We're bidding on a grid operator's framework tender for robots that work in its indoor switch rooms, and we need a left hand for the arm: five fingers, about the size of a person's, because everything in those rooms was made for people. Think 2,000 left hands a year. It has to close each finger separately and bring the thumb round to meet them. It should feel contact at every fingertip and in the palm, with no loose leads on the fingers to snag.

It must carry a 30 kg tool case on hooked fingers, take 5 kg on any single fingertip (not the thumb), and pinch with 15 N at each tip, thumb included. Open to closed in 0.6 s or less. It squeezes under load perhaps a tenth of the time and otherwise holds. If the power goes, it must not let go, and it must still be holding when the power comes back. The operator wants a million grasps, and its own workshop must be able to change a broken finger with hand tools.

It bolts to the arm's ISO 9409-1-25-4-M4 flange. From that face to the longest fingertip I can give you 240 mm, and 100 mm across the four fingers when open. The arm's mass budget leaves 562 g, including anything of yours that stays on the arm. Supply is 24 V nominal, but hosts range from 12 to 48 V, with 120 W to share; commands come over CAN FD. The rooms are dry, so IP20 will do. This is a premium tool, but the tender scores price too, so spend where the loads need it. Processes and suppliers are up to you.

---

## What a fingertip asks of a knuckle

The worst place is the middle fingertip. Its pad centre lies 45 mm past the outer joint, which is 35.7 mm past the knuckle. If one drive bends both joints, the outer joint's motion also costs torque. Near half closed, with the outer joint at 32° and turning 1.09° per knuckle degree, the effective lever is 45 + 35.7 cos 32° + 1.09 × 45 = 124 mm.

- 5 kg: 49 N × 0.124 m = 6.1 N m, held.
- Pinch: 15 N × 0.124 m = 1.86 N m, driven.
- Hook: if the handle rests on two fingers, 147 N × 26 mm = 3.8 N m each.

Holding therefore needs over three times the driving torque, and must need no power.

## Six motors for eleven joints

| Choice | Option | Result |
|---|---|---|
| Drives | One motor per joint | Five more gearmotors at 23 to 27.5 g: at least 115 g, a fifth of the mass budget |
| | Motors behind the wrist, with tendons | This hand is 209 mm long, leaving 31 mm; a finger gearmotor is 39.5 mm |
| | **Six in the hand, outer joints follow** | Chosen |
| Knuckle gear | 2:1 bevel pair | Gearhead must hold about 3 N m, and a brake is needed per axis |
| | **Worm** | Gearhead gives 0.26 N m and carries none of the held load while the worm locks; a brake is needed here too, but only against creep |
| Outer joint | Tendon on a 5 mm radius | 49 × 45 / 5 = 440 N, and it only pulls |
| | **Rigid link** | Drives both ways |

The four finger motors lie side by side in the palm. Knuckles stand about 21.8 mm apart and finger roots are 19.6 mm wide, leaving about 2 mm between them. One motor swings the thumb and another bends it.

## One worm module, used six times

A one-start worm, module 0.6 and 6 mm pitch diameter, drives a 20-tooth wheel at 9 mm centres. Its lead angle is atan(0.6/6) = 5.7°. With bearing friction it should lock from a coefficient of about 0.07, an estimate to be tested.

The 5 kg load puts 49 N × 124 mm / 6 mm = 1,010 N along the worm. A 6 × 12 × 4.5 thrust ball bearing takes it (1,590 N static) and passes it to a threaded ring nut, so none reaches the gearhead. Flank pressure is about 1.0 GPa even at rated torque, too much for bronze, so worm and wheel are both case-hardened steel in extreme-pressure grease. The wheel needs teeth only where it meshes: 80° is 4.4 pitches, and seven teeth keep two in contact.

A splined axle carries torque from the wheel into both cheeks of the finger. Each half takes 3.05 N m; at the tapped section that is 3,050 × 2.03 / 22.6 = 270 MPa in shear, hence quenched and tempered steel.

| Axis | Pinch needs | Rated / peak | Travel and speed |
|---|---|---|---|
| Finger base | 1.86 N m | 1.9 / 2.9 N m | 80° at 160°/s |
| Thumb bend | 15 N × 89.5 mm = 1.34 N m | 1.3 / 2.2 N m | 30° at 60°/s |
| Thumb swing | 15 N × 87 mm = 1.31 N m | 1.3 / 2.2 N m | 60° at 120°/s |

A finger's rating comes from 3.7 mN m × 94 × 20 × 27.5% efficiency. The thumb uses a shorter motor and a 137:1 head.

## Curling the outer joint

A link from the fixed worm case crosses inside the inner segment to a pin in the outer one. It turns the outer joint 77° for the knuckle's 80°. With the finger open its lever is only 2.87 mm, so 5 kg pulls it with 49 × 45 / 2.87 = 770 N. Two 2 mm hardened dowels carry this in double shear at 122 MPa. The link's neck bows round the pivot spring and sees about 680 MPa, so it is hardened stainless.

The spring keeps teeth and pins on their gripping flanks, except where a finger's weight beats it.

## A thumb that meets the fingers

The swing module lies across the palm and turns a milled carrier. The bend module's seat on it is rolled 14°, so the thumb closes toward the middle of the palm. A rubber bellows covers the moving root and its leads.

## Frame, skin and pieces

The frame has a 2 mm web with side bands, a keel and an arch behind the finger seats. These carry finger loads past the web's windows to the neck.

| Pieces | Material | Process and what it asks |
|---|---|---|
| Frame | A380 | Die-cast; drafted ribs, drilled in jigs |
| Finger and thumb segments | A380 | Die-cast; cores form the hollows, bores reamed |
| Worm case | 420 stainless | Metal injection moulded; bearing seats machined afterwards |
| Links | 420 stainless | Metal injection moulded, reamed, hardened |
| Worm | 16MnCr5 | Turned, hardened, ground, polished |
| Wheel | 16MnCr5 | Metal injection moulded; throated toward one face so it leaves the mould |
| Axle | 42CrMo4 | Turned, hobbed end to end |
| Bushes, journals | Phosphor bronze | Turned |
| Ring nut; thumb carrier | 7075-T6 | Turned; milled |
| Wrist collar and flange | 6061-T6 | Turned, milled |
| Back and palm shells | PC-ABS | Injection moulded, 1.2 mm walls |
| Pads; bellows | NBR; CR | Pressed in moulds |

Bought: gearmotors, thrust bearings, dowels, tactile sensors, connectors and standard screws.

## Power, leads and memory

A 12-way wrist socket feeds the supply board, which makes 12 V at up to 10 A from inlets above 13 V; below that, the motor rail follows the inlet. Six motors at their rated points draw 4 × 1.8 + 2 × 1.0 = 9.2 A, or 110 W. The main board carries the bridges, controller and CAN FD. Motor Hall signals are counted, and the counts are stored as the supply falls, so the hand need not open to find zero.

Five tip sensors and one palm sensor use flat leads. Those in the digits run inside the segments and past both joints.

## Building it and changing a finger

The swing module and carrier go onto the frame first, then the supply board, the four complete finger modules, the wrist and the main board. The thumb follows, then the palm cover, bellows and back shell.

To change a finger, remove the back shell, pull the bellows' cuff off the thumb, unplug the leads, take off the palm cover and main board, and undo two M2.5 screws. The module comes out whole, because its pressed link pin is not meant to be withdrawn. The new axis must then be homed.

## Check against the brief

| Target | Verdict |
|---|---|
| Fingers close separately, thumb meets them | One drive for each finger; which fingertips the thumb reaches is to be tested |
| 240 mm long, 100 mm wide | Met: 209 mm and about 89 mm; past the 20.5 mm wrist that is an average man's hand |
| 562 g | **Missed**: about 645 g, 15% over; gears, bearings and motors sized for the forces are the cause |
| 30 kg hook | To be tested; 3.8 N m per knuckle is below the 5 kg case |
| 5 kg on a fingertip | **Missed** in the middle finger, whose link pin's seat is above the 160 MPa yield; elsewhere to be tested, with frame seats estimated at 135 MPa and worm flanks at 1.0 × √(6.1 / 1.9) = 1.8 GPa. That is above the 1.5 GPa they endure in repeated use, so their static limit has to be worked out and, if it is too low, the worm module enlarged |
| 15 N pinch | To be tested: the fingers need nearly all their rated torque, and the thumb about 3% more than rated, within its peak |
| 0.6 s closing | 0.5 s at free speed; acceleration to be tested |
| A tenth of the time under load | Met by the motors, rated for 20%; how warm the closed palm gets is still to be calculated |
| Holds through a power cut | **Missed** under shaking, as friction alone locks the worm; to be tested again with brakes |
| A million grasps | To be tested; estimated flank wear 6 µm in a 150 µm case |
| Finger change with hand tools | Met, with homing afterwards |
| Touch, no loose finger leads | Met: six sensors, leads inside |
| Arm flange | Met: four M4 on 25 mm |
| 12 to 48 V, CAN FD | Provided for on the boards; to be tested, above all at 12 V, where the motor rail falls with the inlet |
| 120 W | At the limit: 110 W plus losses and what the brakes draw when released; to be tested |
| IP20 | Met: gaps between the worm cases' barrels are at most 21.9 − 2 × 6.9 = 8.1 mm, under the 12.5 mm probe; the joints are unsealed |
| 2,000 a year | Moulding and casting suit 6 × 2,000 = 12,000 worm cases a year; suppliers' capacity and assembly time are not yet shown and need planning |
| Price | Not costed; pieces and assembly must be priced before the bid |

Three more weak spots. In an empty fist the middle and index fingertips come to rest on the bellows at about 65 to 70° of their 80°; its folds must be made lower there, or the controller must stop these fingers short. The middle finger's upper link pin bears on only 1.1 mm of each cast wall: 770 / (2 × 2 × 1.1) = 175 MPa, above the alloy's 160 MPa yield. And with the palm down and a finger nearly straight, its weight can beat the spring. The 0.1 mm tooth backlash alone then gives about 1° of play at the knuckle, whichever side it is approached from, and the finger shifts by that much as the hand turns over. Only a grip takes up the play. A stronger spring would, too, but it must first be sized against the little torque that the pinch leaves.

## Too heavy, and not yet safe under a tool case

The model that follows has none of these changes yet:

- Shaking can make a greased worm creep and drop the case, so each motor needs a small spring-applied brake that closes without power. The thumb's two motors have only about 2 mm free behind them, so the palm must be laid out anew round the brakes, within 240 by 100 mm, once their size, mass and release current are worked out.
- The upper link pins of all four fingers must be 10 mm long and pass through both walls: at most 770 / (2 × 2 × 2.1) = 92 MPa. With pads 37.4 mm past the joint, the ring and index fingers' pins now carry 49 × 37.4 / 2.87 = 639 N, and 639 / (2 × 2 × 1.1) = 145 MPa is too close to yield.

A question to the buyer: can the arm carry 83 g more, and the brakes on top? Brakes, pins, the flanks' static limit and that answer all hold up release.

design.py (build123d, millimetres) builds the pieces and their assembly, and ends with product, the parts list, where each made piece names the folder of its shop programs. Part 1 of 4:

FILE: design.py
"""Left robot hand with eleven joints and six worm drives. +X is the back of the hand, +Y the thumb's side, Z runs along the fingers."""

import functools
import math

from build123d import *


SEAM = 0.2
DRAFT = 1.0
BUSH_PRESS, BUSH_EDGE, LEAD_IN = 0.004, 0.2, 0.3  # a bush is oversize by that share of its seat, and its bore closes by as much

# Wrist
NECK_R, BELLY_R, BELLY_Z = 24.2, 25.1, 9.5
COLLAR_H, LIGHT_H = 17.5, 3.0
NECK_Z, HEEL_Z = COLLAR_H + LIGHT_H, 25.3
COLLAR_BORE_R, COLLAR_BORE_H, COLLAR_STEP, HARNESS_R = 21.0, 15.7, (22.4, 1.5), 11.2
HUB_R, PILOT_R, PILOT_H, NECK_BOLT_R = 18.3, 12.5, 2.0, 15.5
HUB_POCKET = (15.0, 44.0, 5.0, 3.5)  # between the neck's screws: radius, arc, width and depth
WRIST_ANGLES, WRIST_SCREW_Z, WRIST_SCREW_R = (45, 135, 225, 315), 5.7, 24.75
SOCKET_Z, SOCKET_X, SOCKET_D, SOCKET_THREAD, SOCKET_PITCH, SOCKET_SEAT_D = 9.5, 23.7, 13.0, 10.0, 0.75, 14.0
FLANGE_H, FLANGE_FLOOR, FLANGE_ROOM_R, FLANGE_NOTCH = 8.5, 4.0, 16.5, 12.0
FLANGE_PCD, FLANGE_BOLT_D, FLANGE_DOWEL_D, FLANGE_RECESS, FLANGE_BORE_D = 25.0, 4.5, 4.0, (31.5, 1.0), 17.0  # tool side of ISO 9409-1-25-4-M4
WRIST_EDGE, PILOT_PLAY, FLANGE_R = 0.4, 0.1, COLLAR_BORE_R - 0.03
LIGHT_INNER_R, LIGHT_BOARD_R, LIGHT_BOARD_T = 21.3, (18.45, 22.6), 0.8
LIGHT_LEAD, GROMMET = (18.5, -6.5), (1.2, 5.0, 4.5)  # the grommet's hole lets the lead's plug pass

# Worm module, the same at all six driven joints: wheel axis Y through the origin, worm along Z on the +X side
MODULE, TEETH, WORM_PITCH_D, PRESSURE, BACKLASH = 0.6, 20, 6.0, 20.0, 0.1  # the backlash takes up 0.13 of error between the centres
LEAD = math.pi * MODULE  # one start at 5.7 degrees, which in its plain journals locks from a friction of 0.07
WHEEL_PITCH_R = MODULE * TEETH / 2
CENTRES = WHEEL_PITCH_R + WORM_PITCH_D / 2
WORM_D, WORM_ROOT_D, ROOT_CLEAR_D, THROAT_R = 7.1, 4.3, 7.4, 2.3  # the wheel's teeth are long, so that two always share the load
WORM_TOP, WORM_TIP_D, WORM_NECK_Z, WORM_NECK_D, WORM_NECK_R = 2.4, 5.0, (-4.7, -2.8), 4.2, 0.5
WHEEL_HALF, WHEEL_R, WHEEL_HUB_R = 2.2, 6.95, 4.25
FLANK_WAIST = MODULE / 2 / math.tan(math.radians(PRESSURE))  # so far from the middle plane each flank of the wheel runs along its axis
SECTOR_START, SECTOR_TEETH = 15.0, 7  # the wheel has teeth only where it meshes, the first so many degrees from the spline's flat
SECTOR_ENDS = (5.0, 13.0)  # degrees by which the sector reaches past its end teeth, at the tip and at the hub

# The worm runs in two bushes. The grip's thrust goes from its collar through a ball bearing into a ring nut, which sets the end play
CASE_TOP, WORM_BUSH, WORM_FLANGE, COLLAR_T, WORM_PLAY = -5.7, (7.2, 8.5, 2.6), (9.6, 0.5), 0.8, 0.03
BEARING, BEARING_WASHER, BEARING_GAP = (6.0, 12.0, 4.5), 1.3, 0.2  # thrust ball bearing F6-12M
FINE_PITCH, NUT_THREAD, NUT_H, NUT_PILOT, NUT_LIP_D, NUT_TRAVEL, CASE_BORE = 0.5, 12.5, 2.8, 1.2, 6.2, 0.8, 12.1
SPANNER_HOLES, SPANNER_R, SPANNER_HOLE, TAIL_BUSH = 4, 4.7, (1.4, 1.5), (BEARING[0], 7.0, 2.4)
BUSH_Z = CASE_TOP - WORM_BUSH[2]
BEARING_TOP = BUSH_Z - COLLAR_T
BEARING_Z = BEARING_TOP - BEARING[2]
WORM_END, NUT_TAPPED, SHOULDER_Z = BEARING_Z - NUT_H, BEARING_Z - NUT_PILOT + NUT_TRAVEL, BUSH_Z + WORM_FLANGE[1]
WORM_JOURNAL_D, WORM_TAIL_D = (round(inside - BUSH_PRESS * outside - WORM_PLAY, 2) for inside, outside, _ in (WORM_BUSH, TAIL_BUSH))
COUPLING_FLATS, COUPLING_DEPTH, COUPLING_DRILLED, COUPLING_PLAY = 3.0, 3.0, 10.0, 0.04

# The gearhead slips into the case and carries no thrust; a set screw in its dimple holds and clocks it, so that a thumb motor's wires leave toward +X
MOTOR_D, MOTOR_CAP, GEARHEAD_L, FINGER_MOTOR_L, THUMB_MOTOR_L, FINGER_RATIO, THUMB_RATIO = 13.0, (10.5, 2.0), 11.5, 28.0, 19.0, 94, 137
GEARHEAD_Z, GEARHEAD_SEAT, GEARHEAD_FRONT, DIMPLE, SET_SCREW = WORM_END - 0.3, (13.03, 3.2), 2.8, (2.05, 0.5), (2, 3.0)
SET_SCREW_Z, MOTOR_FACE, OUTPUT_D, MOTOR_EXIT = GEARHEAD_Z - 1.5, GEARHEAD_Z - GEARHEAD_L, 3.5, (1.6, 5.5)

# One involute spline runs through fork, journals and wheel. A flat in place of one tooth clocks the wheel's sector to the finger
SPLINE_MODULE, SPLINE_TEETH, SPLINE_FLAT, SPLINE_PILOT, SPLINE_PRESS, SPLINE_PLAY = 0.3, 16, 2.2, 4.3, 0.01, 0.015
SPLINE_ROOT_R, SPLINE_TIP_R, SPLINE_BORE_R, SPLINE_GROOVE_R = (SPLINE_MODULE * (SPLINE_TEETH / 2 + share) for share in (-1.25, 1, -0.5, 1.15))
AXLE_HALF, AXLE_EDGE, JOURNAL_END, JOURNAL_SEAT, JOURNAL_PLAY, JOURNAL_FLANGE_D, END_PLAY = 8.8, 0.4, 5.38, 6.5, 0.04, 7.2, 0.06
CHEEK_Y, CHEEK_R, LOBE_R, LOBE_FLANK = (3.2, 5.2), 4.5, 1.85, 63.0
STOP_REACH, STOP_BEVEL, OVERRUN = (4.3, 8.6), (1.1, 1.2), 1.0  # each axis is zeroed on a stop that lies so many degrees past the open end of its range
CASE_FACE, CASE_HALF, CASE_FOOT, CASE_BOTTOM, GEAR_ROOM = -2.0, 6.1, -16.7, GEARHEAD_Z - GEARHEAD_SEAT[1], 0.2
BARREL_R, BARREL_EDGE, SLEEVE_R, SET_SCREW_LUG = 6.9, 1.7, 7.2, 3.6
CASE_SCREW, CASE_BOSS_H, CASE_PLATE, CASE_RIB, CASE_PILOT_Z, CASE_PILOT_D, CASE_SEAT_TOP = (4.1, -11.2), 4.0, 1.8, 2.0, -14.8, 2.5, -8.2
CASE_SCREW_L, CASE_GRIP = 6.0, 2.5

# Crossed four-bar of the outer joints, which gives 77 degrees for the base's 80: radius and angle of the pins in the case and in the tongue
ANCHOR, CRANK, LINK_PIN_D, LINK_PIN_L, LINK_PLAY = (5.4, 105.0), (4.75, 133.0), 2.0, 10.0, 0.03
ANCHOR_SEAT = 2.01  # this pin slides through both cheeks, and the inner segment's walls keep it in
CRANK_SEAT, CRANK_PIN_L = 1.99, 8.0  # this one is pressed through one wall of the tongue into a blind hole in the other, so that none shows from the little finger's side
LINK_Y, LINK_HALF, LINK_EYE_R, LINK_W, LINK_FORK = (2.3, 3.15), 1.8, 1.7, 1.4, (7.5, 10.0, 13.0)  # the fork's crotch, and where it tapers to the shank
LINK_HEAD = (2.5, -1.8, -3.2)  # half width of the upper eye, and where it tapers to the shank
LINK_BOW = ((-8.5, -0.7, 0.7), (-5.2, -1.65, 0.0), (-3.8, -1.9, -0.3), (-2.5, -1.9, -0.05), (-1.0, -1.65, 1.1))  # round the spring: from the upper eye, palm edge, back edge

SPRING_WIRE, SPRING_R, SPRING_TURNS, SPRING_PITCH, SPRING_PRELOAD, SPRING_TIPS = 0.65, 2.6, 6, 0.67, 40.0, ((6.58, -9.0), (4.67, 5.6))

# Fingers: knuckle x, y, z, fan toward the thumb's side, tilt toward the palm
KNUCKLES = {"little": (13.5, -32.2, 116.0, -4.5, -2.0), "ring": (15.0, -10.3, 119.5, -2.0, -2.0), "middle": (13.5, 11.6, 119.5, 0.0, 2.0), "index": (12.3, 33.3, 116.5, 3.5, 0.7)}
FINGER_LEAN, FINGER_L, FINGER_RANGE = 9.5, 35.7, (0, 80)
DRIVE_TILT = 8.0  # the motors dip toward the palm, so that the worms lie under the knuckles
FINGER_OPEN = FINGER_LEAN + DRIVE_TILT
LITTLE_TIP, FINGER_TIP, MIDDLE_TIP = 38.2, 48.5, 56.0
PIVOT_D, PIVOT_HALF, PIVOT_THREAD, PIVOT_HEAD_D, PIVOT_HEAD_H, PIVOT_SEAT_D, PIVOT_SCREW_L = 4.0, 6.8, 2.5, 6.0, 1.0, 6.5, 4.5
TONGUE_HALF, TONGUE_R, FORK_FLOOR, FORK_HALF, SLOT_HALF, SLOT_BACK, SLOT_TOP, SOLID_MOST = 5.15, 5.0, -6.2, 5.25, 2.6, 5.0, 7.2, 6.8
PIVOT_PIN_D, PIN_EDGE, PIVOT_SOCKET = PIVOT_D - 0.03, 0.25, (2.0, 0.6)
PIVOT_BUSH, PIVOT_FLANGE, PIVOT_RECESS, THREAD_RELIEF = (4.03, 5.0, 2.1), (6.0, 0.35), (6.3, 0.3), (2.8, 1.0)
THUMB_ROOF = (0.5, 13.0)  # from this x the roof of the thumb's slot falls by so many degrees, to face the drill of the lead's hole
SENSOR = (3.5, 7.0, 12.0)  # thickness, width, length
LEAD_HOLE_X, THUMB_LEAD_HOLE_X, LEAD_HOLE_D, LEAD_BUSH = 3.3, (2.9, 6.7), 3.0, (2.7, 2.96, 2.5)  # the lead is 2.5 wide

# Sections of the limbs: z, palm side x, back x, half width, fullness on the palm side and on the back
FINGER_INNER = [(-6, -10.4, 9.0, 9.8, 2.8, 3.0), (2, -9.8, 9.0, 9.8, 2.8, 3.0), (13, -8.1, 9.0, 9.0, 2.6, 2.8), (21, -6.7, 9.0, 8.2, 2.6, 2.6), (30, -5.9, 9.1, 7.7, 2.7, 2.6), (42, -5.5, 9.2, 7.6, 2.8, 2.6)]
FINGER_BASE = [(-6, -5.6, 9.1, 7.6, 4.0, 2.6), (3, -5.4, 9.2, 7.6, 4.0, 2.6), (10, -4.7, 9.2, 7.4, 2.6, 2.6)]
FINGER_END = [(-23, -4.4, 9.1, 7.2, 2.3, 2.6), (-18.5, -5.3, 8.6, 7.2, 2.2, 2.6), (-13.5, -7.2, 7.6, 7.2, 2.1, 2.6), (-7.5, -7.9, 6.0, 6.9, 2.1, 2.5), (-3.5, -6.8, 3.6, 5.7, 2.1, 2.3), (-1.1, -4.6, 1.2, 3.6, 2, 2), (-0.3, -3.1, 0.0, 2.0, 2, 2), (0, -1.9, -1.1, 0.5, 2, 2)]
THUMB_INNER = [(-6, -6.6, 9.0, 9.8, 3.2, 3.0), (2, -6.4, 9.2, 9.8, 3.2, 3.0), (14, -6.1, 10.2, 9.4, 2.4, 2.5), (26, -6.4, 11.9, 9.6, 2.3, 2.3), (39, -5.9, 13.1, 9.1, 2.45, 2.3), (50, -5.7, 13.0, 8.9, 2.5, 2.3)]
THUMB_OUTER = [(-6, -5.6, 13.0, 9.0, 3.4, 2.3), (3, -5.5, 12.9, 9.0, 3.4, 2.3), (14, -5.2, 12.7, 8.9, 2.2, 2.3), (22, -4.5, 12.5, 8.5, 2.1, 2.3), (29, -1.8, 11.6, 6.9, 2, 2.2), (33, 1.8, 10.2, 4.4, 2, 2), (34.5, 4.6, 9.0, 2.3, 2, 2), (35, 6.8, 7.8, 0.5, 2, 2)]
TIP_DRIFT = 0.05

# Side profiles (x, z): the root's lower edge, and the fork's upper edge and the tongue's shoulder about the outer pivot
ROOT_R, ROOT_EDGE, ROOT_RELIEF = 4.4, 0.7, ((-4.5, 1.5), (-5.7, 7.7), (-8.3, 13.2))
ROOT_ROOM = (-6.8, -4.6, 7.5, 5.45)  # palm side in a finger and in the thumb, back, half width
LINK_RAMP = (((-5.35, -7.4), (-4.0, -10.2)), ((-5.15, -4.1), (-4.15, -8.3)))  # the fork's edge on the palm side, and the room for the link's bow below it, in a finger and in the thumb
ROOT_LIP = (12.0, 9.0)  # where the palm wall ends bluntly, in a finger and in the thumb
FINGER_CHEEK = ((-6.0, -6.1), (-3.9, -3.6), (-3.65, 0.6), (-1.5, 3.6), (3.0, 4.9), (7.0, 2.7), (8.8, -0.8))
FINGER_SHOULDER = ((-6.5, 8.6), (-2.7, 8.2), (2.8, 6.9), (6.7, 4.2), (9.2, 0.4))
THUMB_CHEEK = ((-6.4, -4.1), (-4.5, -2.4), (-4.2, 0.6), (-1.5, 4.0), (2.0, 4.35), (7.0, 2.3), (11.4, -1.2))
PIN_SCALLOP = (3.2, 0.5)  # in the cheek that the crank pin passes on its way in: diameter, and how far its centre lies outside the pin
THUMB_SHOULDER = ((-6.5, 5.9), (-2.0, 5.9), (2.5, 5.1), (7.3, 2.9), (11.8, -0.8))

# The tongue's tail and the fork's lip under it, in a finger and in the thumb. A finger's tail is bevelled to swing past the lip, which leaves it an ear at each corner
TAILS = (((4.9, -3.3), (6.4, -5.8), (7.2, -5.8), (8.3, -4.1), (9.5, 0.3), (18, 0.3)), ((6.5, -2.7), (18, -2.3)))
FORK_LIPS, TAIL_CORNER = (((7.1, FORK_FLOOR), (8.7, -4.2)), ((4.0, FORK_FLOOR), (6.5, -3.2))), 1.0

# Pads: where they begin, and their seat (x, distance from the tip) from its knee to the tip
PAD_START, LITTLE_PAD, FINGER_PAD, THUMB_PAD = 10.0, 28.2, 38.5, 21.0
FINGER_SEAT, THUMB_SEAT = ((3.7, -21.0), (-1.6, 0.0)), ((7.1, -19.0), (7.9, 0.0))
SENSOR_AT = -11.5
PAD_HOLLOW = (7.0, 4.1, 2.5)  # cored behind a finger's pad: floor x, half width, and distance from the pad's start
THUMB_POCKET = ((-3.0, 7.5), (6.0, 22.0), 6.7)  # in both sides of the thumb, under the bellows: x, z, and the floor's y
NAIL_ROOT, NAIL_TIP, NAIL_CROWN, NAIL_R = (5.3, -13.8), (-0.1, -1.2), 2.0, 14.0
NAIL_BLEND, KNEE_R = ((2.0, -1.4), (3.7, -5.0)), 15.0  # the round shoulder from the nail's root up to the finger's back; the blend at the knee of a pad's seat

# Thumb: the swing axis runs along the hand; the bend module is rolled on its carrier, so that the thumb closes toward the middle of the palm
SWING_AT, SWING_H, SWING_YAW, SWING_RANGE = (-8.2, 12.5, 61.6), 8.6, 20.5, (-31, 29)
BEND_OUT, THUMB_ROLL, THUMB_LEAN, THUMB_L, THUMB_TIP, BEND_RANGE = 31.4, 14.0, 33.0, 42.8, 35.0, (0, 30)
CARRIER_R, CARRIER_SIDES, CARRIER_GAP, CARRIER_ARM, CARRIER_SEAT, CARRIER_SCREW_L = 4.3, (5.8, -7.7), 5.4, 4.5, 9.5, 8.0  # the arm's thickness, and where its seat begins
SWING_STOP = 180 - SWING_YAW + SWING_RANGE[0] - OVERRUN
CARRIER_WEB = (ANCHOR[0] * math.cos(math.radians(SWING_STOP - ANCHOR[1])) + LOBE_R, 11.0)  # the web meets the case's lobes at the swing's stop

# Palm: z, little finger's side y, thumb's side y, x of the widest line, back x, depth of the valleys between the knuckles,
# palm side x at the ball of the little finger, in the hollow and at the ball of the thumb, fullness of palm side and back
PALM = [
    (22, -22.2, 22.2, 0.0, 22.8, 0.0, -23.6, -23.6, -23.6, 2.0, 2.0),
    (25, -24.2, 24.2, 0.0, 24.2, 0.0, -24.2, -24.2, -24.2, 2.0, 2.0),
    (31, -27.0, 28.0, 0.6, 27.2, 0.0, -25.6, -24.8, -25.2, 2.2, 2.1),
    (40, -31.2, 33.2, 1.8, 30.5, 0.0, -26.4, -25.0, -25.5, 2.4, 2.2),
    (50, -34.6, 36.9, 3.0, 32.8, 0.0, -26.6, -24.8, -25.0, 2.6, 2.3),
    (58, -36.6, 38.9, 4.0, 33.6, 0.1, -25.7, -24.0, -24.5, 2.7, 2.5),
    (69, -38.8, 40.8, 5.3, 34.4, 0.5, -22.4, -21.6, -23.0, 2.8, 2.85),
    (80, -40.7, 42.2, 6.4, 34.9, 1.2, -16.7, -16.8, -21.5, 2.9, 3.05),
    (89, -42.0, 42.9, 7.4, 35.2, 2.4, -10.9, -10.2, -17.0, 3.0, 3.2),
    (96, -42.5, 43.3, 9.0, 35.3, 4.2, -5.7, -6.0, -14.0, 3.2, 3.4),
    (102, -42.6, 43.6, 9.7, 35.1, 7.4, -2.6, -3.4, -11.2, 3.4, 3.5),
    (109, -42.4, 43.8, 9.7, 33.9, 12.0, -0.8, -0.4, -2.6, 3.8, 3.6),
    (115, -42.4, 43.9, 9.7, 31.8, 12.0, 0.0, 1.2, 1.0, 4.0, 3.8),
    (126, -42.4, 43.9, 9.7, 28.0, 12.0, 0.2, 1.5, 1.5, 4.0, 3.9),
]
PALM_Z, BACK_CAMBER, INDEX_FULLNESS, BALLS_Y = (23.0, 123.0), (1.2, 3.5), 0.9, (-16.0, -2.0, 20.0)

# Knuckles: the back runs out into a round hump over each worm. Height over the finger's axle, and how far each hump's crown stands behind that axle, from the little finger on
HUMPS = [
    (-34, 17.0, 20.2, 21.4, 18.8),
    (-24, 17.2, 20.2, 21.4, 18.8),
    (-18, 17.1, 19.7, 20.9, 18.5),
    (-10, 16.5, 18.3, 19.3, 17.5),
    (-5, 15.5, 16.5, 17.2, 16.2),
    (-2, 14.8, 15.1, 15.7, 15.3),  # from here up the little finger's stands about as far out as the others, clear of its worm
    (0, 14.0, 14.0, 14.6, 14.4),
    (2, 12.5, 12.5, 13.1, 12.9),
    (8, 9.5, 9.5, 9.5, 9.5),
]
CLEFTS = [(84, 32.8), (92, 31.6), (96, 29.8), (100, 26.0), (104, 21.0), (108, 15.2), (111, 12.0), (114, 11.5), (126, 11.5)]  # z, and x of the floor between two humps
HUMP_BLEND, HUMP_FLANK, HUMP_SIDE = (84.0, 102.0), (0.97, 0.74, 18.0), ((104, 2.5), (112, 2.4), (118, 2.1))  # where the humps grow out of the back; how steep their flanks are at that depth; fullness of the outer flanks
VALLEY_PITCH, VALLEY_SHARPNESS, FLANK_STEPS, RING_STEP = 0.5, 3.0, 7, 10  # the pitch as a share of the half width
WALL, PAD_T = 1.2, 1.4
BAND_X, BAND_TOP, BAND_KNEE = (0.0, 9.7), 97.8, 85.0
PAD_EDGE_X, PAD_TOP, PAD_SLOPE = -3.3, 92.9, 0.15
TAB_R, TAB_BLEND, TAB_SCREW_X, TAB_Z = 4.3, 0.8, 8.2, (35.3, 88.5)
TAB_SCREW, TAB_HEAD_D, TAB_RECESS, TAB_SINK = (2, 4.0), 3.9, (1.9, 0.5, 0.7), 0.05  # thread and its length; the cross recess's span, width and depth
TAB_SHOULDER_D, TAB_PLAY, TAB_MOUTH_D = 3.0, 0.1, 2.4  # the screw's shoulder bottoms on the frame, so that its head holds the tab without squeezing it
HOOD_EDGE = ((16.0, 1.9), (5.6, 0.9), (4.8, -1.2), (3.8, -3.1), (2.0, -4.5), (-4.0, -5.7), (-20.0, -8.0))
DECK = ((-12.0, 107.4), (0.0, 108.0), (9.7, 110.2), (14.0, 111.0))  # top of the palm shell under the little finger
DECK_ARCH = ((-60, 0.0), (-21.0, 0.0), (-14.0, 3.2), (0.0, 3.2), (6.0, 2.5), (16.0, 2.5), (22.5, 0.0), (60, 0.0))
CEILING_R, HOOD_HALF, NOTCH_HALF, NOTCH_X = 5.0, (13.5, 18.0), (8.1, 8.9), 1.5

# A curved guard rises from each notch into the finger's root, and covers the wheel and the sensor's lead: its front and its back (x, z) about the axle
GUARD = (((-11.6, -8.5), (-10.1, -6.2), (-7.9, -3.9), (-6.45, -1.7), (-5.9, 1.5)), ((-10.3, -8.5), (-9.25, -6.85), (-7.1, -4.65), (-5.4, -2.1), (-4.8, 1.7)))
GUARD_HALF = 4.6

# Bellows, from the cuff to the palm. A ring: top x, y, z, bottom x, y, z, half width, its turn about its long axis, and how far both its sides sweep toward the palm.
# It is so wide that the bend module swings from stop to stop inside it without touching foot or folds
BELLOWS_WALL, CUFF_WALL, CUFF_GRIP, CUFF_AT = 0.8, 1.0, 0.2, (23.4, 27.8)
BEAD_Z, BEAD_H, SKIRT_WALL, FOOT_T = (25.0, 26.3), 0.6, 3.4, 0.9  # a bead in the cuff lies in a groove round the thumb; the foot turns in as far as the window and is bonded to the palm pad
FOLDS = [
    (-45.2, 22.4, 77.0, -60.8, 32.2, 55.6, 14.8, 16, 1.5),
    (-41.1, 21.8, 77.4, -54.6, 29.4, 51.3, 21.6, 16, 3.0),
    (-36.4, 21.0, 78.9, -48.3, 26.0, 47.0, 26.8, 16, 3.6),
    (-31.8, 21.4, 81.2, -41.8, 25.2, 42.5, 28.2, 16, 3.6),
    (-26.7, 20.8, 83.8, -34.7, 23.0, 38.5, 26.8, 17, 2.8),
    (-21.4, 19.0, 85.9, -27.6, 20.0, 35.4, 24.6, 20, 2.0),
    (-16.2, 18.0, 87.8, -21.0, 18.0, 33.6, 24.0, 20, 2.0),
]
FOLD_LAND, FOLD_FULLNESS, FOLD_SIDE = 0.44, (2.3, 2.2), 2.0  # a land's share of the pitch, the fullness below and above, and the grooves' depth at the sides
FOLD_DEPTHS = ((1.4, 3.4), (1.9, 3.8), (2.4, 4.0), (2.8, 4.0), (3.0, 3.6), (1.2, 1.8))  # at the top and at the bottom of each groove
FOLD_CROWN = ((-0.2, 1.0), (-0.12, 0.32), (0.0, 0.1), (0.2, 0.0), (0.8, 0.0), (1.0, 0.1), (1.12, 0.32), (1.2, 1.0))  # across the land, and share of the depth
FOLD_CORNERS = ((-0.2, 1.0), (-0.09, 0.08), (1.09, 0.08), (1.2, 1.0))  # the same without its rounds, which the inside follows
SKIRT = ((-12.0, 18.0, 89.6, -17.0, 13.5, 35.0, 23.0, 21, 2.2), (-6.0, 16.5, 86.0, -9.0, 13.0, 38.5, 18.0, 12, 0.0))
THUMB_WINDOW = ((4.4, 48.0), (11.0, 41.8), (26.0, 41.8), (34.8, 48.0), (36.4, 58.0), (35.6, 69.0), (29.5, 76.5), (21.0, 81.8), (7.5, 81.2), (3.6, 77.5), (0.9, 62.0))
THUMB_WINDOW_X = -6.5

# Ribs of the palm pad: angle from the palm's middle toward the little finger, and height
RIB_AXIS_Y, RIB_R, RIB_SINK = -2.0, 0.55, 0.1
PAD_RIBS = [
    ((73, 83.0), (76, 81.1), (78, 79.2)), ((68, 83.5), (72, 78.1), (78, 73.3)), ((61, 85.5), (64, 78.4), (70, 72.6), (76, 67.8)),
    ((53, 86.0), (56, 77.2), (65, 69.6), (75, 62.9)), ((45, 86.5), (49, 73.8), (60, 65.7), (73, 58.4)), ((37, 87.0), (43, 69.5), (56, 60.9), (69, 54.1)),
    ((28, 87.0), (37, 66.0), (52, 55.9), (66, 50.2)), ((19, 87.0), (28, 65.5), (47, 52.0), (63, 46.1)), ((10, 86.0), (20, 64.0), (44, 47.5), (60, 42.3)),
    ((8, 70.0), (24, 53.5), (44, 43.2), (58, 38.8)), ((7, 60.0), (26, 46.0), (45, 38.8), (58, 35.5)), ((6, 52.0), (26, 41.2), (45, 35.2), (56, 32.8)),
    ((5, 45.0), (26, 36.4), (42, 32.2), (51, 30.5)), ((3, 39.5), (26, 32.4), (38, 29.9), (45, 28.6)), ((0, 35.0), (18, 30.6), (33, 27.6)), ((-2, 31.2), (8, 29.2), (18, 27.5)),
]

# Frame
WEB_X, BAND_T, SEAT_HALF, SCREW_NOTCH = (5.4, 7.4), 2.6, 7.9, 5.2
RIB_X, BAR_X = 2.2, 9.0  # tops of the ribs on the palm side, and of the knuckle bar on the back
RIBS = ((-20.5, 2.2, 79.0, 103.2), (22.0, 2.2, 82.0, 103.2))  # y, half width, from z, to z
FINS = ((-20.5, 1.6, 82.0, 98.7, 12.5), (-4.0, 1.6, 82.0, 102.0, 10.3), (22.0, 1.6, 82.0, 98.7, 12.5))  # on the back, from the cradle to the knuckle bar: as the ribs, and their tops
KEEL_Y, KEEL_T, KEEL = -5.0, 2.8, ((-19.0, 24.0), (-15.7, 42.0), (-17.5, 56.0), (-17.5, 66.0), (-15.7, 72.0), (-13.2, 78.0), (-5.0, 88.0), (-1.5, 97.0), (0.5, 103.0))  # a deep rib from the neck to the knuckles bears loads square to the palm
HEEL_PADS = ((-15.0, 2.2, 23.0, 30.9), (15.0, 2.2, 23.0, 30.9))
EDGE_RIBS = (((-39.3, 81.0), (-34.5, 83.0), (-34.5, 100.4), (-37.2, 100.4), (-40.0, 92.5)), ((41.0, 81.0), (41.3, 92.5), (39.2, 100.4), (35.5, 100.4), (35.5, 83.0)))
BAR_EDGE = ((39.2, 99.5), (41.0, 95.5), (41.0, 90.0), (35.5, 90.0), (35.5, 97.5), (12.5, 97.5), (12.5, 101.0), (-16.5, 101.0), (-16.5, 97.5), (-34.5, 97.5), (-34.5, 90.0), (-40.0, 90.0), (-40.0, 95.5), (-38.0, 99.0))
BRIDGE_Z, BRIDGE_R, ARCH_X = 106.0, 1.5, 3.6  # the web's edge between two seats, its corners, and the top of the arch that backs the seats on the palm side
ARCH = ((-37.6, 97.5), (-21.0, 97.5), (-16.5, 101.0), (12.5, 101.0), (21.0, 97.5), (39.8, 97.5), (39.8, 102.7), (26.5, 102.7), (24.3, 105.5), (-23.0, 105.5), (-25.3, 102.3), (-37.6, 102.3))
COVER_SCREWS = ((-20.5, 101.0, -1.5), (22.0, 101.0, -9.7), (-15.0, 28.7, -16.5), (15.0, 28.7, -16.5))  # y, z, and the floor of the hole in the palm shell's boss
COVER_SCREW_L, COVER_BOSS_D, INSERT = 10.0, 5.6, (2.0, 3.0, 3.0)
SWING_WINDOW, SWING_SADDLE, SHUT_OFF = (-46.1, 7.4, 6.6), (-21.5, -8.2, 8.6), 5.0  # from and to along the motor, half width on the seat; the draft where die meets die
WEB_WINDOWS = (((-1.5, 10), (20, 30)), ((-34, -23.5), (86.5, 97)), ((-16, -8), (89, 100.5)), ((-1, 12), (89, 100.5)), ((25, 35), (86.5, 97)), ((27, 34), (56, 76)), ((-19.5, -11), (53, 58.5)),
               ((-32.3, -23), (56.5, 66)), ((2, 23.5), (44, 64)))  # the little finger's motor ends in the last but one, and the bend motor's end swings in the last
CRADLE_Y, CRADLE_Z, CRADLE_T, CRADLE_X, MOTOR_PAD = (-38.3, 39.9), 81.5, 4.4, 15.0, (0.4, 4.0, 50.0)  # the finger motors' heat goes through pads into this bar: thickness, width, half angle
PALM_SENSOR_AT, PALM_SENSOR, PALM_SENSOR_X = (-13.0, 55.0), (1.6, 12.0, 14.0), -19.6

# The supply board lies on the web, the main board on three posts over the motors, open to the back
BOARD_T, POST_D = 1.2, 4.6
SUPPLY_X, MAIN_X, MAIN_TILT = 9.9, 18.6, 5.0
SUPPLY_OUTLINE = ((-19, 31.5), (20, 31.5), (23, 41), (25, 44), (25, 50), (21, 54), (2, 54), (-1, 50.2), (-7, 50.2), (-10, 54), (-25, 54), (-25, 44), (-22, 41))
MAIN_OUTLINE = ((-19, 42), (19, 42), (19, 51), (25.8, 56), (25.8, 68), (30.2, 71), (32, 82), (32, 90), (29, 92.3), (-27.5, 92.3), (-30, 90), (-30, 82), (-29.2, 71), (-24.5, 68), (-24.5, 56), (-19, 51))
SUPPLY_SCREWS, MAIN_SCREWS = ((17.0, 35.0), (-21.8, 48.0)), ((-19.3, 81.8), (21.4, 81.8), (-4.0, 53.7))
GAP_PAD_AT, GAP_PAD = (-9.0, 43.0), (20.0, 13.0)

# Sockets: across and along their board, turn of the mouth from downward, and 1 on the back or -1 on the palm side
MOTOR_SOCKETS = {"little": (-19.5, 74.8, 0, 1), "ring": (-9.3, 46.0, 0, 1), "middle": (9.3, 46.0, 0, 1), "index": (21.0, 74.8, 0, 1), "bend": (16.5, 60.5, 0, 1), "swing": (-15.2, 60.5, 0, 1)}
SENSOR_SOCKETS = {"little": (-15.3, 88.4, 180, 1), "ring": (-4.9, 88.4, 180, 1), "middle": (5.5, 88.4, 180, 1), "index": (15.9, 88.4, 180, 1), "thumb": (28.4, 86.0, 90, 1), "palm": (-26.5, 86.0, 270, 1)}
LINK_SOCKET, LIGHT_SOCKET, INLET_SOCKET, LINK_PADS = (0.0, 46.4, 0, -1), (13.5, 45.5, 0, -1), (2.0, 38.5, 0, 1), ((-17.0, -14.0, -11.0), (36.6, 33.6))
SOCKET_SIZES = {"motor": (15.8, 6.2, 2.0), "sensor": (9.4, 4.6, 2.0), "supply": (16.0, 7.7, 2.0), "light": (4.1, 4.4, 2.9)}


def polar(radius, angle):
    return radius * math.cos(math.radians(angle)), radius * math.sin(math.radians(angle))


def swung(x, z, angle):
    return polar(math.hypot(x, z), math.degrees(math.atan2(z, x)) + angle)


def tan(angle):
    return math.tan(math.radians(angle))


def along(rows, at, keys=None):
    """The row at that place, on curves that pass through the given rows and never overshoot them."""
    keys = keys or [row[0] for row in rows]
    rates = [[(v - u) / (t - s) for u, v in zip(a, b)] for a, b, s, t in zip(rows, rows[1:], keys, keys[1:])]
    slopes = [rates[0], *([2 * p * q / (p + q) if p * q > 0 else 0 for p, q in zip(a, b)] for a, b in zip(rates, rates[1:])), rates[-1]]
    k = max(min(sum(key <= at for key in keys) - 1, len(rows) - 2), 0)
    h = keys[k + 1] - keys[k]
    t = max(min((at - keys[k]) / h, 1), 0)
    return [(1 + 2 * t) * (1 - t) ** 2 * a + t * (1 - t) ** 2 * h * p + t * t * (3 - 2 * t) * b + t * t * (t - 1) * h * q for a, b, p, q in zip(rows[k], rows[k + 1], slopes[k], slopes[k + 1])]


def oval(angle, fullness):
    """A point of the unit superellipse: fullness 2 is a circle, 4 a square with round corners."""
    c, s = polar(1, angle)
    r = (abs(c) ** fullness + abs(s) ** fullness) ** (-1 / fullness)
    return r * c, r * s


def hoop(points):
    return Wire([Edge.make_spline([Vector(p) for p in points], periodic=True, parameters=list(range(len(points) + 1)))])


def limb(rows, count):
    """A smooth solid along Z through a table of sections."""
    run = [0]
    for a, b in zip(rows, rows[1:]):
        run.append(run[-1] + math.hypot(b[0] - a[0], max(abs(v - u) for u, v in zip(a[1:4], b[1:4]))))
    sections = []
    for k in range(count):
        z, palm, back, half, *fullness = along(rows, run[-1] * k / (count - 1), run)
        ring = [oval(a, fullness[polar(1, a)[0] > 0]) for a in range(165, 525, 15)]
        sections.append(hoop([((palm + back) / 2 + u * (back - palm) / 2, v * half, z) for u, v in ring]))
    return Solid.make_loft(sections)


def side_face(*runs):
    """A face in the XZ plane. Each run is a corner (x, z), or a list of points that a smooth curve joins."""
    edges, chain = [], [[Vector(x, 0, z) for x, z in (run if isinstance(run, list) else [run])] for run in runs]
    for run, following in zip(chain, chain[1:] + chain[:1]):
        if len(run) > 1:
            edges.append(Edge.make_three_point_arc(*run) if len(run) == 3 else Edge.make_spline(run))
        if (run[-1] - following[0]).length > 1e-6:
            edges.append(Edge.make_line(run[-1], following[0]))
    return Face(Wire(edges))


def across(face, y0, y1):
    """A side profile drawn out along Y."""
    return Solid.extrude(face.moved(Pos(0, y0, 0)), (0, y1 - y0, 0))


def roofed(face, half, toward):
    """A side profile drawn out both ways from the parting plane, leaning toward (x, z) for draft."""
    a, b = (Solid.extrude(face, (toward[0] * tan(DRAFT) * half, side * half, toward[1] * tan(DRAFT) * half)) for side in (1, -1))
    return a.fuse(b)


def plan_face(points, radius=0.0, x=0.0):
    """A face across the palm through corners (y, z)."""
    face = Face(Wire.make_polygon([(x, y, z) for y, z in points]))
    return face.fillet_2d(radius, face.vertices()) if radius else face


def drafted(face, direction, draft=DRAFT):
    """A face drawn out and narrowing by the draft."""
    direction = Vector(direction)
    face = face if face.normal_at().dot(direction) > 0 else -face
    return Solid.extrude_taper(face, direction, draft)


def rod(diameter, start, end, end_diameter=None):
    start, end = Vector(start), Vector(end)
    plane, length = Plane(start, z_dir=end - start), (end - start).length
    return Solid.make_cone(diameter / 2, end_diameter / 2, length, plane) if end_diameter else Solid.make_cylinder(diameter / 2, length, plane)


def block(xs, ys, zs):
    return Solid.make_box(xs[1] - xs[0], ys[1] - ys[0], zs[1] - zs[0], Plane((xs[0], ys[0], zs[0])))


def turned(profile):
    """A solid of revolution about Z from corners (radius, z)."""
    return Solid.revolve(side_face(*profile), 360, Axis.Z)


def lead_in(diameter, mouth, inward, size=LEAD_IN):
    """The chamfer at a hole's mouth."""
    mouth, inward = Vector(mouth), Vector(inward)
    return rod(diameter + 2 * size + 0.2, mouth - inward * 0.1, mouth + inward * (size + 0.1), diameter - 0.2)


def point(place, x=0.0, y=0.0, z=0.0):
    return (place * Pos(x, y, z)).position


def way(place, x=0.0, y=0.0, z=0.0):
    return point(place, x, y, z) - place.position


def flexed(angle):
    """A turn toward the palm about a joint's axis."""
    return Rot(0, -angle, 0)


# Where the six modules stand
FINGERS = {name: Pos(x, y, z) * Rot(-fan, 0, 0) * flexed(tilt) for name, (x, y, z, fan, tilt) in KNUCKLES.items()}
DRIVES = {name: place * flexed(-DRIVE_TILT) for name, place in FINGERS.items()}
SWING_BASE = Pos(*SWING_AT)
SWING = SWING_BASE * Location(Plane((0, 0, SWING_H), x_dir=(1, 0, 0), z_dir=(0, 1, 0)))
CARRIER = SWING_BASE * Rot(0, 0, -SWING_YAW)
BEND_ON_CARRIER = Rot(THUMB_ROLL, 0, 0) * Location(Plane((-BEND_OUT, 0, 0), x_dir=(0, 0, -1), z_dir=(-1, 0, 0)))
BEND = CARRIER * BEND_ON_CARRIER
THUMB = BEND * flexed(THUMB_LEAN)
ANCHOR_AT, CRANK_AT = polar(*ANCHOR), polar(*CRANK)
FLAT_BOARD = Location(Plane((0, 0, 0), x_dir=(0, 1, 0), z_dir=(1, 0, 0)))
SUPPLY_BOARD, MAIN_BOARD = Pos(SUPPLY_X, 0, 0) * FLAT_BOARD, Pos(MAIN_X, 0, 0) * Rot(0, MAIN_TILT, 0) * FLAT_BOARD
BOARD_SCREWS = [board * Pos(*at) for board, spots in ((SUPPLY_BOARD, SUPPLY_SCREWS), (MAIN_BOARD, MAIN_SCREWS)) for at in spots]


# Drilled holes

PITCH = {2: 0.4, 2.5: 0.45, 3: 0.5, 4: 0.7}


def bore(at, into, diameter, depth, **more):
    return {"at": Vector(at), "along": Vector(into).normalized(), "d": diameter, "depth": depth, **more}


def tapped(at, into, size, thread, depth=None, pitch=None):
    pitch = pitch or PITCH[size]
    return bore(at, into, round(size - pitch, 2), depth or round(thread + 2 * pitch, 1), tap=size, tap_depth=thread, pitch=pitch)


def drilled(hole):
    """The room of a drilled hole, with its thread at the major diameter, its countersink and the drill's point."""
    r, depth = hole.get("ream", hole["d"]) / 2, hole["depth"]
    wide = hole.get("tap", 2 * r) / 2
    mouth = [(hole["countersink"] / 2 + 0.5, -0.5), (wide, hole["countersink"] / 2 - wide)] if "countersink" in hole else [(wide, -0.5)]
    thread = [(wide, hole["tap_depth"]), (r, hole["tap_depth"])] if "tap" in hole else []
    seam = hole["along"].cross(Vector(0, 0, 1)) if abs(hole["along"].Z) < 0.9 else None
    return turned([(0, -0.5), *mouth, *thread, (r, depth), (0, depth + r * tan(31))]).moved(Location(Plane(hole["at"], x_dir=seam, z_dir=hole["along"])))


def thread(male, size, start, end, pitch=None):
    return {"male": male, "d": size, "pitch": pitch or PITCH[size], "from": tuple(start), "to": tuple(end)}


def threads_of(holes):
    return [thread(False, h["tap"], h["at"], h["at"] + h["along"] * h["tap_depth"], h["pitch"]) for h in holes if "tap" in h]


# The axles' spline


def spline_face(root, tip, play):
    """Involute teeth between two radii, with the flat toward +X. The play is on each flank and on the flat."""
    pressure = math.radians(PRESSURE)
    base, involute = SPLINE_MODULE * SPLINE_TEETH / 2 * math.cos(pressure), lambda angle: math.tan(angle) - angle
    half = lambda r: math.degrees(math.pi / 2 / SPLINE_TEETH + involute(pressure) - involute(math.acos(min(base / r, 1))) + play / r)
    radii = (SPLINE_BORE_R, (SPLINE_BORE_R + tip) / 2, tip)
    rising, falling = ([polar(r, side * half(r)) for r in radii] for side in (-1, 1))
    with BuildSketch() as tooth:
        with BuildLine():
            ThreePointArc(*rising)
            ThreePointArc(rising[-1], (tip, 0), falling[-1])
            ThreePointArc(*falling)
            Polyline(falling[0], (0, 0), rising[0])
        make_face()
    with BuildSketch() as section:
        Circle(root)
        add([tooth.face().rotate(Axis.Z, k * 360 / SPLINE_TEETH) for k in range(SPLINE_TEETH)])
        split(bisect_by=Plane.YZ.offset(SPLINE_FLAT + play), keep=Keep.BOTTOM)
    return section.face()


def spline_hole(play):
    """A sliding spline is clear over the tips; a pressed one grips them too, which centres it."""
    return spline_face(SPLINE_BORE_R, SPLINE_GROOVE_R if play > 0 else SPLINE_TIP_R + play, play / 2)


# Fingers and thumb


def root_cutter(thumb):
    """All that lies under the lower edge of an inner segment. On the back, that edge is the open stop."""
    *curve, corner = ROOT_RELIEF
    turn = FINGER_OPEN - THUMB_LEAN if thumb else 0
    near, far = (swung(x, ROOT_EDGE, turn) for x in (ROOT_R + 0.9, 16))
    return across(side_face((-16, corner[1] + 1.5), [corner, *curve[::-1]], [polar(ROOT_R, 184), polar(ROOT_R, 270), polar(ROOT_R, 350 + turn)], near, far, (far[0], -30), (-16, -30)), -16, 16)


def room_section(z, palm, back, half, palm_r, back_r):
    face = Face(Wire.make_polygon([(palm, -half, z), (back, -half, z), (back, half, z), (palm, half, z)]))
    face = face.fillet_2d(palm_r, [v for v in face.vertices() if abs(v.X - palm) < 1e-6])
    return face.fillet_2d(back_r, [v for v in face.vertices() if abs(v.X - back) < 1e-6]).outer_wire()

def root_room(thumb):
    """The hollow of an inner segment, which a core forms from the root"""
    palm, (back, half), length = ROOT_ROOM[thumb], ROOT_ROOM[2:], THUMB_L if thumb else FINGER_L
    room = Solid.make_loft([room_section(-8, palm - 2.6, back + 0.15, half + 0.08, 0.5, 0.5), room_section(8, palm, back - 0.05, half - 0.08, 2.0, 0.6), room_section(length - 4, -4.2, back - 0.7, half - 0.5, 2.6, 2.0)], ruled=True)
    lip = [room_section(z, palm - 5, palm + 3, half - inset, 0.5, 0.5) for z, inset in ((-8, 0.1), (ROOT_LIP[thumb], 0.5))]
    return room.fuse(Solid.make_loft(lip, ruled=True))


def fork_cutter(thumb):
    """All that lies over the upper edge of an inner segment, with the fork's gap."""
    length, cheek = (THUMB_L, THUMB_CHEEK) if thumb else (FINGER_L, FINGER_CHEEK)
    notch, foot, *arc = [(x, z + length) for x, z in cheek]
    top = across(side_face((-16, notch[1] - 1), notch, foot, arc, (16, arc[-1][1] - 2), (16, length + 30), (-16, length + 30)), -16, 16)
    floor, (edge, ramp_foot, heel, lip) = length + FORK_FLOOR, ((x, z + length) for x, z in LINK_RAMP[thumb] + FORK_LIPS[thumb])
    bed = across(side_face((-16, edge[1]), edge, (-1.0, floor), heel, lip, (16, lip[1]), (16, length + 30), (-16, length + 30)), -16, 16)
    gap = Solid.extrude(plan_face([(-FORK_HALF, floor - 2), (FORK_HALF, floor - 2), (FORK_HALF + 0.16, length + 8), (-FORK_HALF - 0.16, length + 8)], x=-15), (30, 0, 0))
    ramp = across(side_face((edge[0] - 0.3, edge[1] + 0.6), ramp_foot, (0, ramp_foot[1]), (0, floor + 0.5)), -LINK_HALF - 0.3, LINK_HALF + 0.3)
    (x, z), side = polar(CRANK[0] + PIN_SCALLOP[1], CRANK[1]), pin_side("thumb")
    scallop = [rod(PIN_SCALLOP[0], (x, side * (FORK_HALF - 1), length + z), (x, side * 15, length + z))] if thumb else []
    return top.fuse((bed & gap).cut(*tail_corners(FORK_HALF + 0.07, lip[1] if thumb else floor, TAIL_CORNER + 0.2, thumb)), ramp, *scallop)


def tail_corners(half, z, radius, thumb):
    """What is left in the two corners when the tongue's tail, or its notch in the fork, is rounded."""
    corners = []
    for side in (1, -1):
        y, outer = side * (half - radius), side * (half + 0.3)
        square = block((6.5 if thumb else 5.0, 16), sorted((y + side * 0.05, outer)), (z - 0.3, z + radius - 0.05))
        corners.append(square.cut(rod(2 * radius + 0.1, (4, y, z + radius), (17, y, z + radius))))
    return corners


def thumb_ring(z, grow, place=THUMB):
    """A ring round the thumb's inner segment."""
    _, palm, back, half, *fullness = along(THUMB_INNER, z)
    ring = [oval(a, fullness[polar(1, a)[0] > 0]) for a in range(285, 645, 15)]
    return hoop([point(place, (palm + back) / 2 + u * ((back - palm) / 2 + grow), v * (half + grow), z) for u, v in ring])


def cuff_groove():
    """Holds the bead of the bellows' cuff"""
    (low, high), depth = BEAD_Z, BEAD_H
    rings = [thumb_ring(z, grow, Pos()) for z, grow in ((low - depth, depth), (low, -depth), (high, -depth), (high + depth, depth))]
    return block((-16, 20), (-16, 16), (low - 0.9 * depth, high + 0.9 * depth)).cut(Solid.make_loft(rings, ruled=True))


def thumb_pocket(side):
    (x0, x1), (z0, z1), floor = THUMB_POCKET
    face = side_face((x0, z0), (x1, z0), (x1, z1), (x0, z1))
    return drafted(face.fillet_2d(2.0, face.vertices()).moved(Pos(0, side * floor, 0)), (0, side * 4, 0), -5 * DRAFT)


@functools.cache
def inner_body(thumb):
    """An inner segment as the two halves of its die form it."""
    with BuildPart() as body:
        add(limb(THUMB_INNER if thumb else FINGER_INNER, 12))
        for side in (1, -1):
            for z, floor in ((0, AXLE_HALF), (THUMB_L if thumb else FINGER_L, PIVOT_HALF)):
                add(rod(PIVOT_SEAT_D, (0, side * floor, z), (0, side * (floor + 4), z), PIVOT_SEAT_D + 0.3), mode=Mode.SUBTRACT)
        if thumb:
            add([cuff_groove(), thumb_pocket(1), thumb_pocket(-1)], mode=Mode.SUBTRACT)
    return body.part


def inner_casting(thumb):
    with BuildPart() as casting:
        add(inner_body(thumb))
        for core in (root_cutter(thumb), root_room(thumb), fork_cutter(thumb)):
            add(core, mode=Mode.SUBTRACT)
    return casting.part


def inner_holes(thumb):
    """The pilot of the axle's spline and the pivot's hole, from the little finger's side."""
    return [bore((0, -AXLE_HALF, 0), (0, 1, 0), SPLINE_PILOT, 2 * AXLE_HALF + 2, countersink=2 * (SPLINE_BORE_R + LEAD_IN)),
            bore((0, -PIVOT_HALF, THUMB_L if thumb else FINGER_L), (0, 1, 0), PIVOT_D - 0.2, 2 * PIVOT_HALF + 2, ream=PIVOT_D, countersink=PIVOT_D + 2 * LEAD_IN)]


def inner_segment(thumb):
    with BuildPart() as segment:
        add(inner_casting(thumb))
        for hole in inner_holes(thumb):
            add(drilled(hole), mode=Mode.SUBTRACT)
        extrude(Plane.XZ * spline_hole(-SPLINE_PRESS), amount=AXLE_HALF + 0.5, both=True, mode=Mode.SUBTRACT)
    return segment.part


def make_inner_segment():
    return inner_segment(False)


def make_thumb_inner_segment():
    return inner_segment(True)


# Tip length, pad length, and how far the curved end is carried toward the palm
TIPS = {
    "little": (LITTLE_TIP, LITTLE_PAD, 0.0),
    "finger": (FINGER_TIP, FINGER_PAD, -TIP_DRIFT * (FINGER_TIP - LITTLE_TIP)),
    "middle": (MIDDLE_TIP, FINGER_PAD, -TIP_DRIFT * (FINGER_TIP - LITTLE_TIP)),
    "thumb": (THUMB_TIP, THUMB_PAD, 0.0),
}


@functools.cache
def tip_skin(kind):
    if kind == "thumb":
        return limb(THUMB_OUTER, 24)
    tip, pad, drift = TIPS[kind]
    straight = [(tip - pad, *FINGER_BASE[-1][1:])] if tip - pad > PAD_START + 1 else []
    return limb(FINGER_BASE + straight + [(tip + z, palm + drift, back + drift, *rest) for z, palm, back, *rest in FINGER_END], round(tip / 2) + 8)


def seat_line(kind):
    tip, _, drift = TIPS[kind]
    return [Vector(x + drift, 0, tip + z) for x, z in (THUMB_SEAT if kind == "thumb" else FINGER_SEAT)]


def pad_room(kind):
    """The space on the palm side of a pad's seat."""
    tip, pad, _ = TIPS[kind]
    knee, end = seat_line(kind)
    far, start, corner = end + (end - knee).normalized() * 12, tip - pad, 0.6 if kind == "thumb" else 1.8
    bend = [(knee.X - corner, start), (knee.X - 0.3 * corner, start + 0.3 * corner), (knee.X, start + corner)]
    face = side_face((-30, start - (30 + bend[0][0]) * tan(3 * DRAFT)), bend, (knee.X, knee.Z), (far.X, far.Z), (-30, far.Z))
    return across(face if kind == "thumb" else face.fillet_2d(KNEE_R, [face.vertices().sort_by_distance(knee)[0]]), -16, 16)


def sensor_place(kind):
    """On the seat: X points into the segment, Z toward the tip."""
    knee, end = seat_line(kind)
    up = (end - knee).normalized()
    return Location(Plane(end + up * SENSOR_AT, x_dir=(up.Z, 0, -up.X), z_dir=up))


def slot_top(kind):
    tip, pad, _ = TIPS[kind]
    return max(SLOT_TOP, tip - pad - SOLID_MOST)  # longer in the middle finger


def link_slot(kind):
    """The slot in the tongue, the groove for the sensor's lead and the hollow behind the pad, which one core forms."""
    (tip, pad, _), top = TIPS[kind], slot_top(kind)
    slot = drafted(plan_face([(-SLOT_HALF, -9), (SLOT_HALF, -9), (SLOT_HALF, top), (-SLOT_HALF, top)], 0.6, SLOT_BACK), (-35, 0, 0), -0.6)
    knee, sensor = seat_line(kind)[0], sensor_place(kind)
    foot, head = point(sensor, 1.2, 0, -SENSOR[2] / 2 + 2), point(sensor, -0.5, 0, -SENSOR[2] / 2 + 2.6)
    groove = across(side_face((knee.X - 1.5, tip - pad + 0.3), (knee.X + 1.3, tip - pad + 0.4), (knee.X + 1.3, knee.Z), (foot.X, foot.Z), (head.X, head.Z)), -1.4, 1.4)
    if kind == "thumb":
        x, fall = THUMB_ROOF
        return slot.cut(block((-3, 8), (-4, 4), (0, 3)).moved(Pos(x, 0, top) * Rot(0, fall, 0))), groove
    floor, half, low, high = *PAD_HOLLOW[:2], tip - pad + PAD_HOLLOW[2], knee.Z + 0.5
    return slot, groove, drafted(plan_face([(-half, low), (half, low), (half, high), (-half, high)], 1.5, floor), (knee.X - floor - 1, 0, 0), -3 * DRAFT)


def nail_cutter(kind):
    """What is taken off the back of a fingertip to leave its nail."""
    tip, _, drift = TIPS[kind]
    root, end = (Vector(x + drift, 0, tip + z) for x, z in (NAIL_ROOT, NAIL_TIP))
    up = (end - root).normalized()
    far, out = end + up * 1.5, Vector(up.Z, 0, -up.X)
    shoulder = [(root.X + x, root.Z + z) for x, z in ((0, 0), *NAIL_BLEND)]
    wedge = roofed(side_face(shoulder, (root.X + 6, shoulder[-1][1]), (root.X + 6, far.Z + 3), (far.X, far.Z + 3), (far.X, far.Z)), 10, (-1, -1))
    crown = Solid.make_sphere(NAIL_R, Plane((root + end) / 2 + out * (NAIL_CROWN - NAIL_R), x_dir=-out, z_dir=up))
    return wedge.cut(crown)


@functools.cache
def outer_body(kind):
    """An outer segment as the two halves of its die form it."""
    thumb = kind == "thumb"
    shoulder, tail = list(THUMB_SHOULDER if thumb else FINGER_SHOULDER), TAILS[thumb]
    with BuildPart() as body:
        add(tip_skin(kind))
        add(roofed(side_face((-12, 3), [polar(TONGUE_R + 0.3, 186), polar(TONGUE_R, 250), polar(TONGUE_R, 318)], *tail, (18, -9), (-12, -9)), 12, (0, 1)), mode=Mode.SUBTRACT)
        add(tail_corners(TONGUE_HALF, min(z for _, z in tail) + 0.1, TAIL_CORNER, thumb), mode=Mode.SUBTRACT)
        for side in (1, -1):
            add(across(side_face((-12, shoulder[0][1]), shoulder, (18, shoulder[-1][1] - 4), (18, -9), (-12, -9)), side * TONGUE_HALF, side * 12), mode=Mode.SUBTRACT)
            add(rod(PIVOT_RECESS[0], (0, side * (TONGUE_HALF - PIVOT_RECESS[1]), 0), (0, side * (TONGUE_HALF + 1), 0)), mode=Mode.SUBTRACT)
        if not thumb:
            add(nail_cutter(kind), mode=Mode.SUBTRACT)
    return body.part


def outer_casting(kind):
    with BuildPart() as casting:
        add(outer_body(kind))
        for core in (pad_room(kind), *link_slot(kind)):
            add(core, mode=Mode.SUBTRACT)
    return casting.part


def lead_hole(kind):
    """From the slot to the groove in the pad's seat"""
    tip, pad, _ = TIPS[kind]
    low, high = THUMB_LEAD_HOLE_X if kind == "thumb" else (LEAD_HOLE_X, LEAD_HOLE_X)
    return Vector(low, 0, slot_top(kind) - 1), Vector(high, 0, tip - pad + 1.5)


def lead_bush_place(kind):
    """At the lower mouth of the lead's hole."""
    start, end = lead_hole(kind)
    return Location(Plane(start + (end - start).normalized() * 0.8, z_dir=end - start))


def pin_side(kind):
    """The side of the tongue from which the link's pin goes in: the thumb faces the fingers."""
    return -1 if kind == "thumb" else 1


def outer_holes(kind):
    """The seats of the bushes and of the link's pin, and the lead's way."""
    (x, z), (start, end), side = CRANK_AT, lead_hole(kind), pin_side(kind)
    return [bore((0, TONGUE_HALF, 0), (0, -1, 0), PIVOT_BUSH[1] - 0.2, 2 * TONGUE_HALF + 1.5, ream=PIVOT_BUSH[1]),
            bore((x, side * TONGUE_HALF, z), (0, -side, 0), 1.85, TONGUE_HALF + CRANK_PIN_L / 2, ream=CRANK_SEAT, countersink=LINK_PIN_D + 0.3), bore(start, end - start, LEAD_HOLE_D, (end - start).length)]


def outer_segment(kind):
    with BuildPart() as segment:
        add(outer_casting(kind))
        for hole in outer_holes(kind):
            add(drilled(hole), mode=Mode.SUBTRACT)
    return segment.part


def make_little_outer_segment():
    return outer_segment("little")


def make_outer_segment():
    return outer_segment("finger")


def make_middle_outer_segment():
    return outer_segment("middle")


def make_thumb_outer_segment():
    return outer_segment("thumb")


def sensor_pocket(kind):
    """The room of the sensor in a pad"""
    thickness, width, length = SENSOR
    return block((-thickness, 1), (-width / 2, width / 2), (-length / 2, length / 2)).moved(sensor_place(kind))


def tip_pad(kind):
    with BuildPart() as pad:
        add(tip_skin(kind))
        add(pad_room(kind), mode=Mode.INTERSECT)
        add(sensor_pocket(kind), mode=Mode.SUBTRACT)
    return pad.part


def make_little_pad():
    return tip_pad("little")


def make_finger_pad():
    return tip_pad("finger")


def make_thumb_pad():
    return tip_pad("thumb")


# The palm's skin, from which frame, shells and pad are cut


def palm_ring(z):
    """Points round the palm at that height: over a plain back from the little finger's side, then over the palm side."""
    _, y0, y1, mid, _, _, ball, hollow, thenar, palm_n, _ = along(PALM, z)
    points = [back_point(z, oval(a, back_fullness(z, a > 0))[1], 0) for a in range(-90, 91, RING_STEP)]
    for a in range(90 + RING_STEP, 270, RING_STEP):
        u, v = oval(a, palm_n)
        y = (y0 + y1) / 2 + v * (y1 - y0) / 2
        front = along([(BALLS_Y[0] - 30, ball), (BALLS_Y[0], ball), (BALLS_Y[1], hollow), (BALLS_Y[2], thenar), (BALLS_Y[2] + 30, thenar)], y)[1]
        points.append(Vector(mid + (mid - front) * u, y, z))
    return points


def knuckle_share(z):
    return min(max((z - 30) / 45, 0), 1)


def back_fullness(z, thumb_side):
    return along(PALM, z)[-1] + INDEX_FULLNESS * knuckle_share(z) * thumb_side


def back_point(z, v, valleys=1):
    """On the back of the hand, at that share of its half width."""
    _, y0, y1, mid, back, depth, *_ = along(PALM, z)
    fullness, phase = back_fullness(z, v > 0), v / VALLEY_PITCH
    back -= BACK_CAMBER[v > 0] * v * v * knuckle_share(z) + valleys * depth * abs(math.cos(math.pi * phase)) ** VALLEY_SHARPNESS * (abs(phase) < 1.5)
    return Vector(mid + (back - mid) * max(1 - abs(v) ** fullness, 0) ** (1 / fullness), (y0 + y1) / 2 + v * (y1 - y0) / 2, z)


def hump_flank(crown, floor):
    """Points (x, y) from a hump's crown, which is left out, down to a cleft's floor."""
    depth = crown[0] - floor[0]
    first, second = (share * min(max(depth / HUMP_FLANK[2], 0), 1) ** 0.7 for share in HUMP_FLANK[:2])
    out = lambda t: (t + first * math.sin(t) + second * math.sin(2 * t) / 2) / math.pi
    return [(crown[0] - depth * (1 - math.cos(t)) / 2, crown[1] + (floor[1] - crown[1]) * out(t)) for t in (math.pi * k / FLANK_STEPS for k in range(1, FLANK_STEPS + 1))]


def hump_line(z):
    """Points (x, y) over the four humps, from the little finger's side."""
    _, y0, y1, mid, *_ = along(PALM, z)
    crowns = [(x + along(HUMPS, z - top)[k + 1], y + (z - top) * tan(fan)) for k, (x, y, top, fan, _) in enumerate(KNUCKLES.values())]
    quarter = [oval(a, along(HUMP_SIDE, z)[1]) for a in range(RING_STEP, 91, RING_STEP)]
    near, far = ([(mid + (x - mid) * u, y + (side - y) * v) for u, v in quarter] for (x, y), side in ((crowns[0], y0), (crowns[-1], y1)))
    line = [*near[::-1], crowns[0]]
    for left, right in zip(crowns, crowns[1:]):
        floor = (along(CLEFTS, z)[1], (left[1] + right[1]) / 2)
        line += [*hump_flank(left, floor), *hump_flank(right, floor)[-2::-1], right]
    return line + far
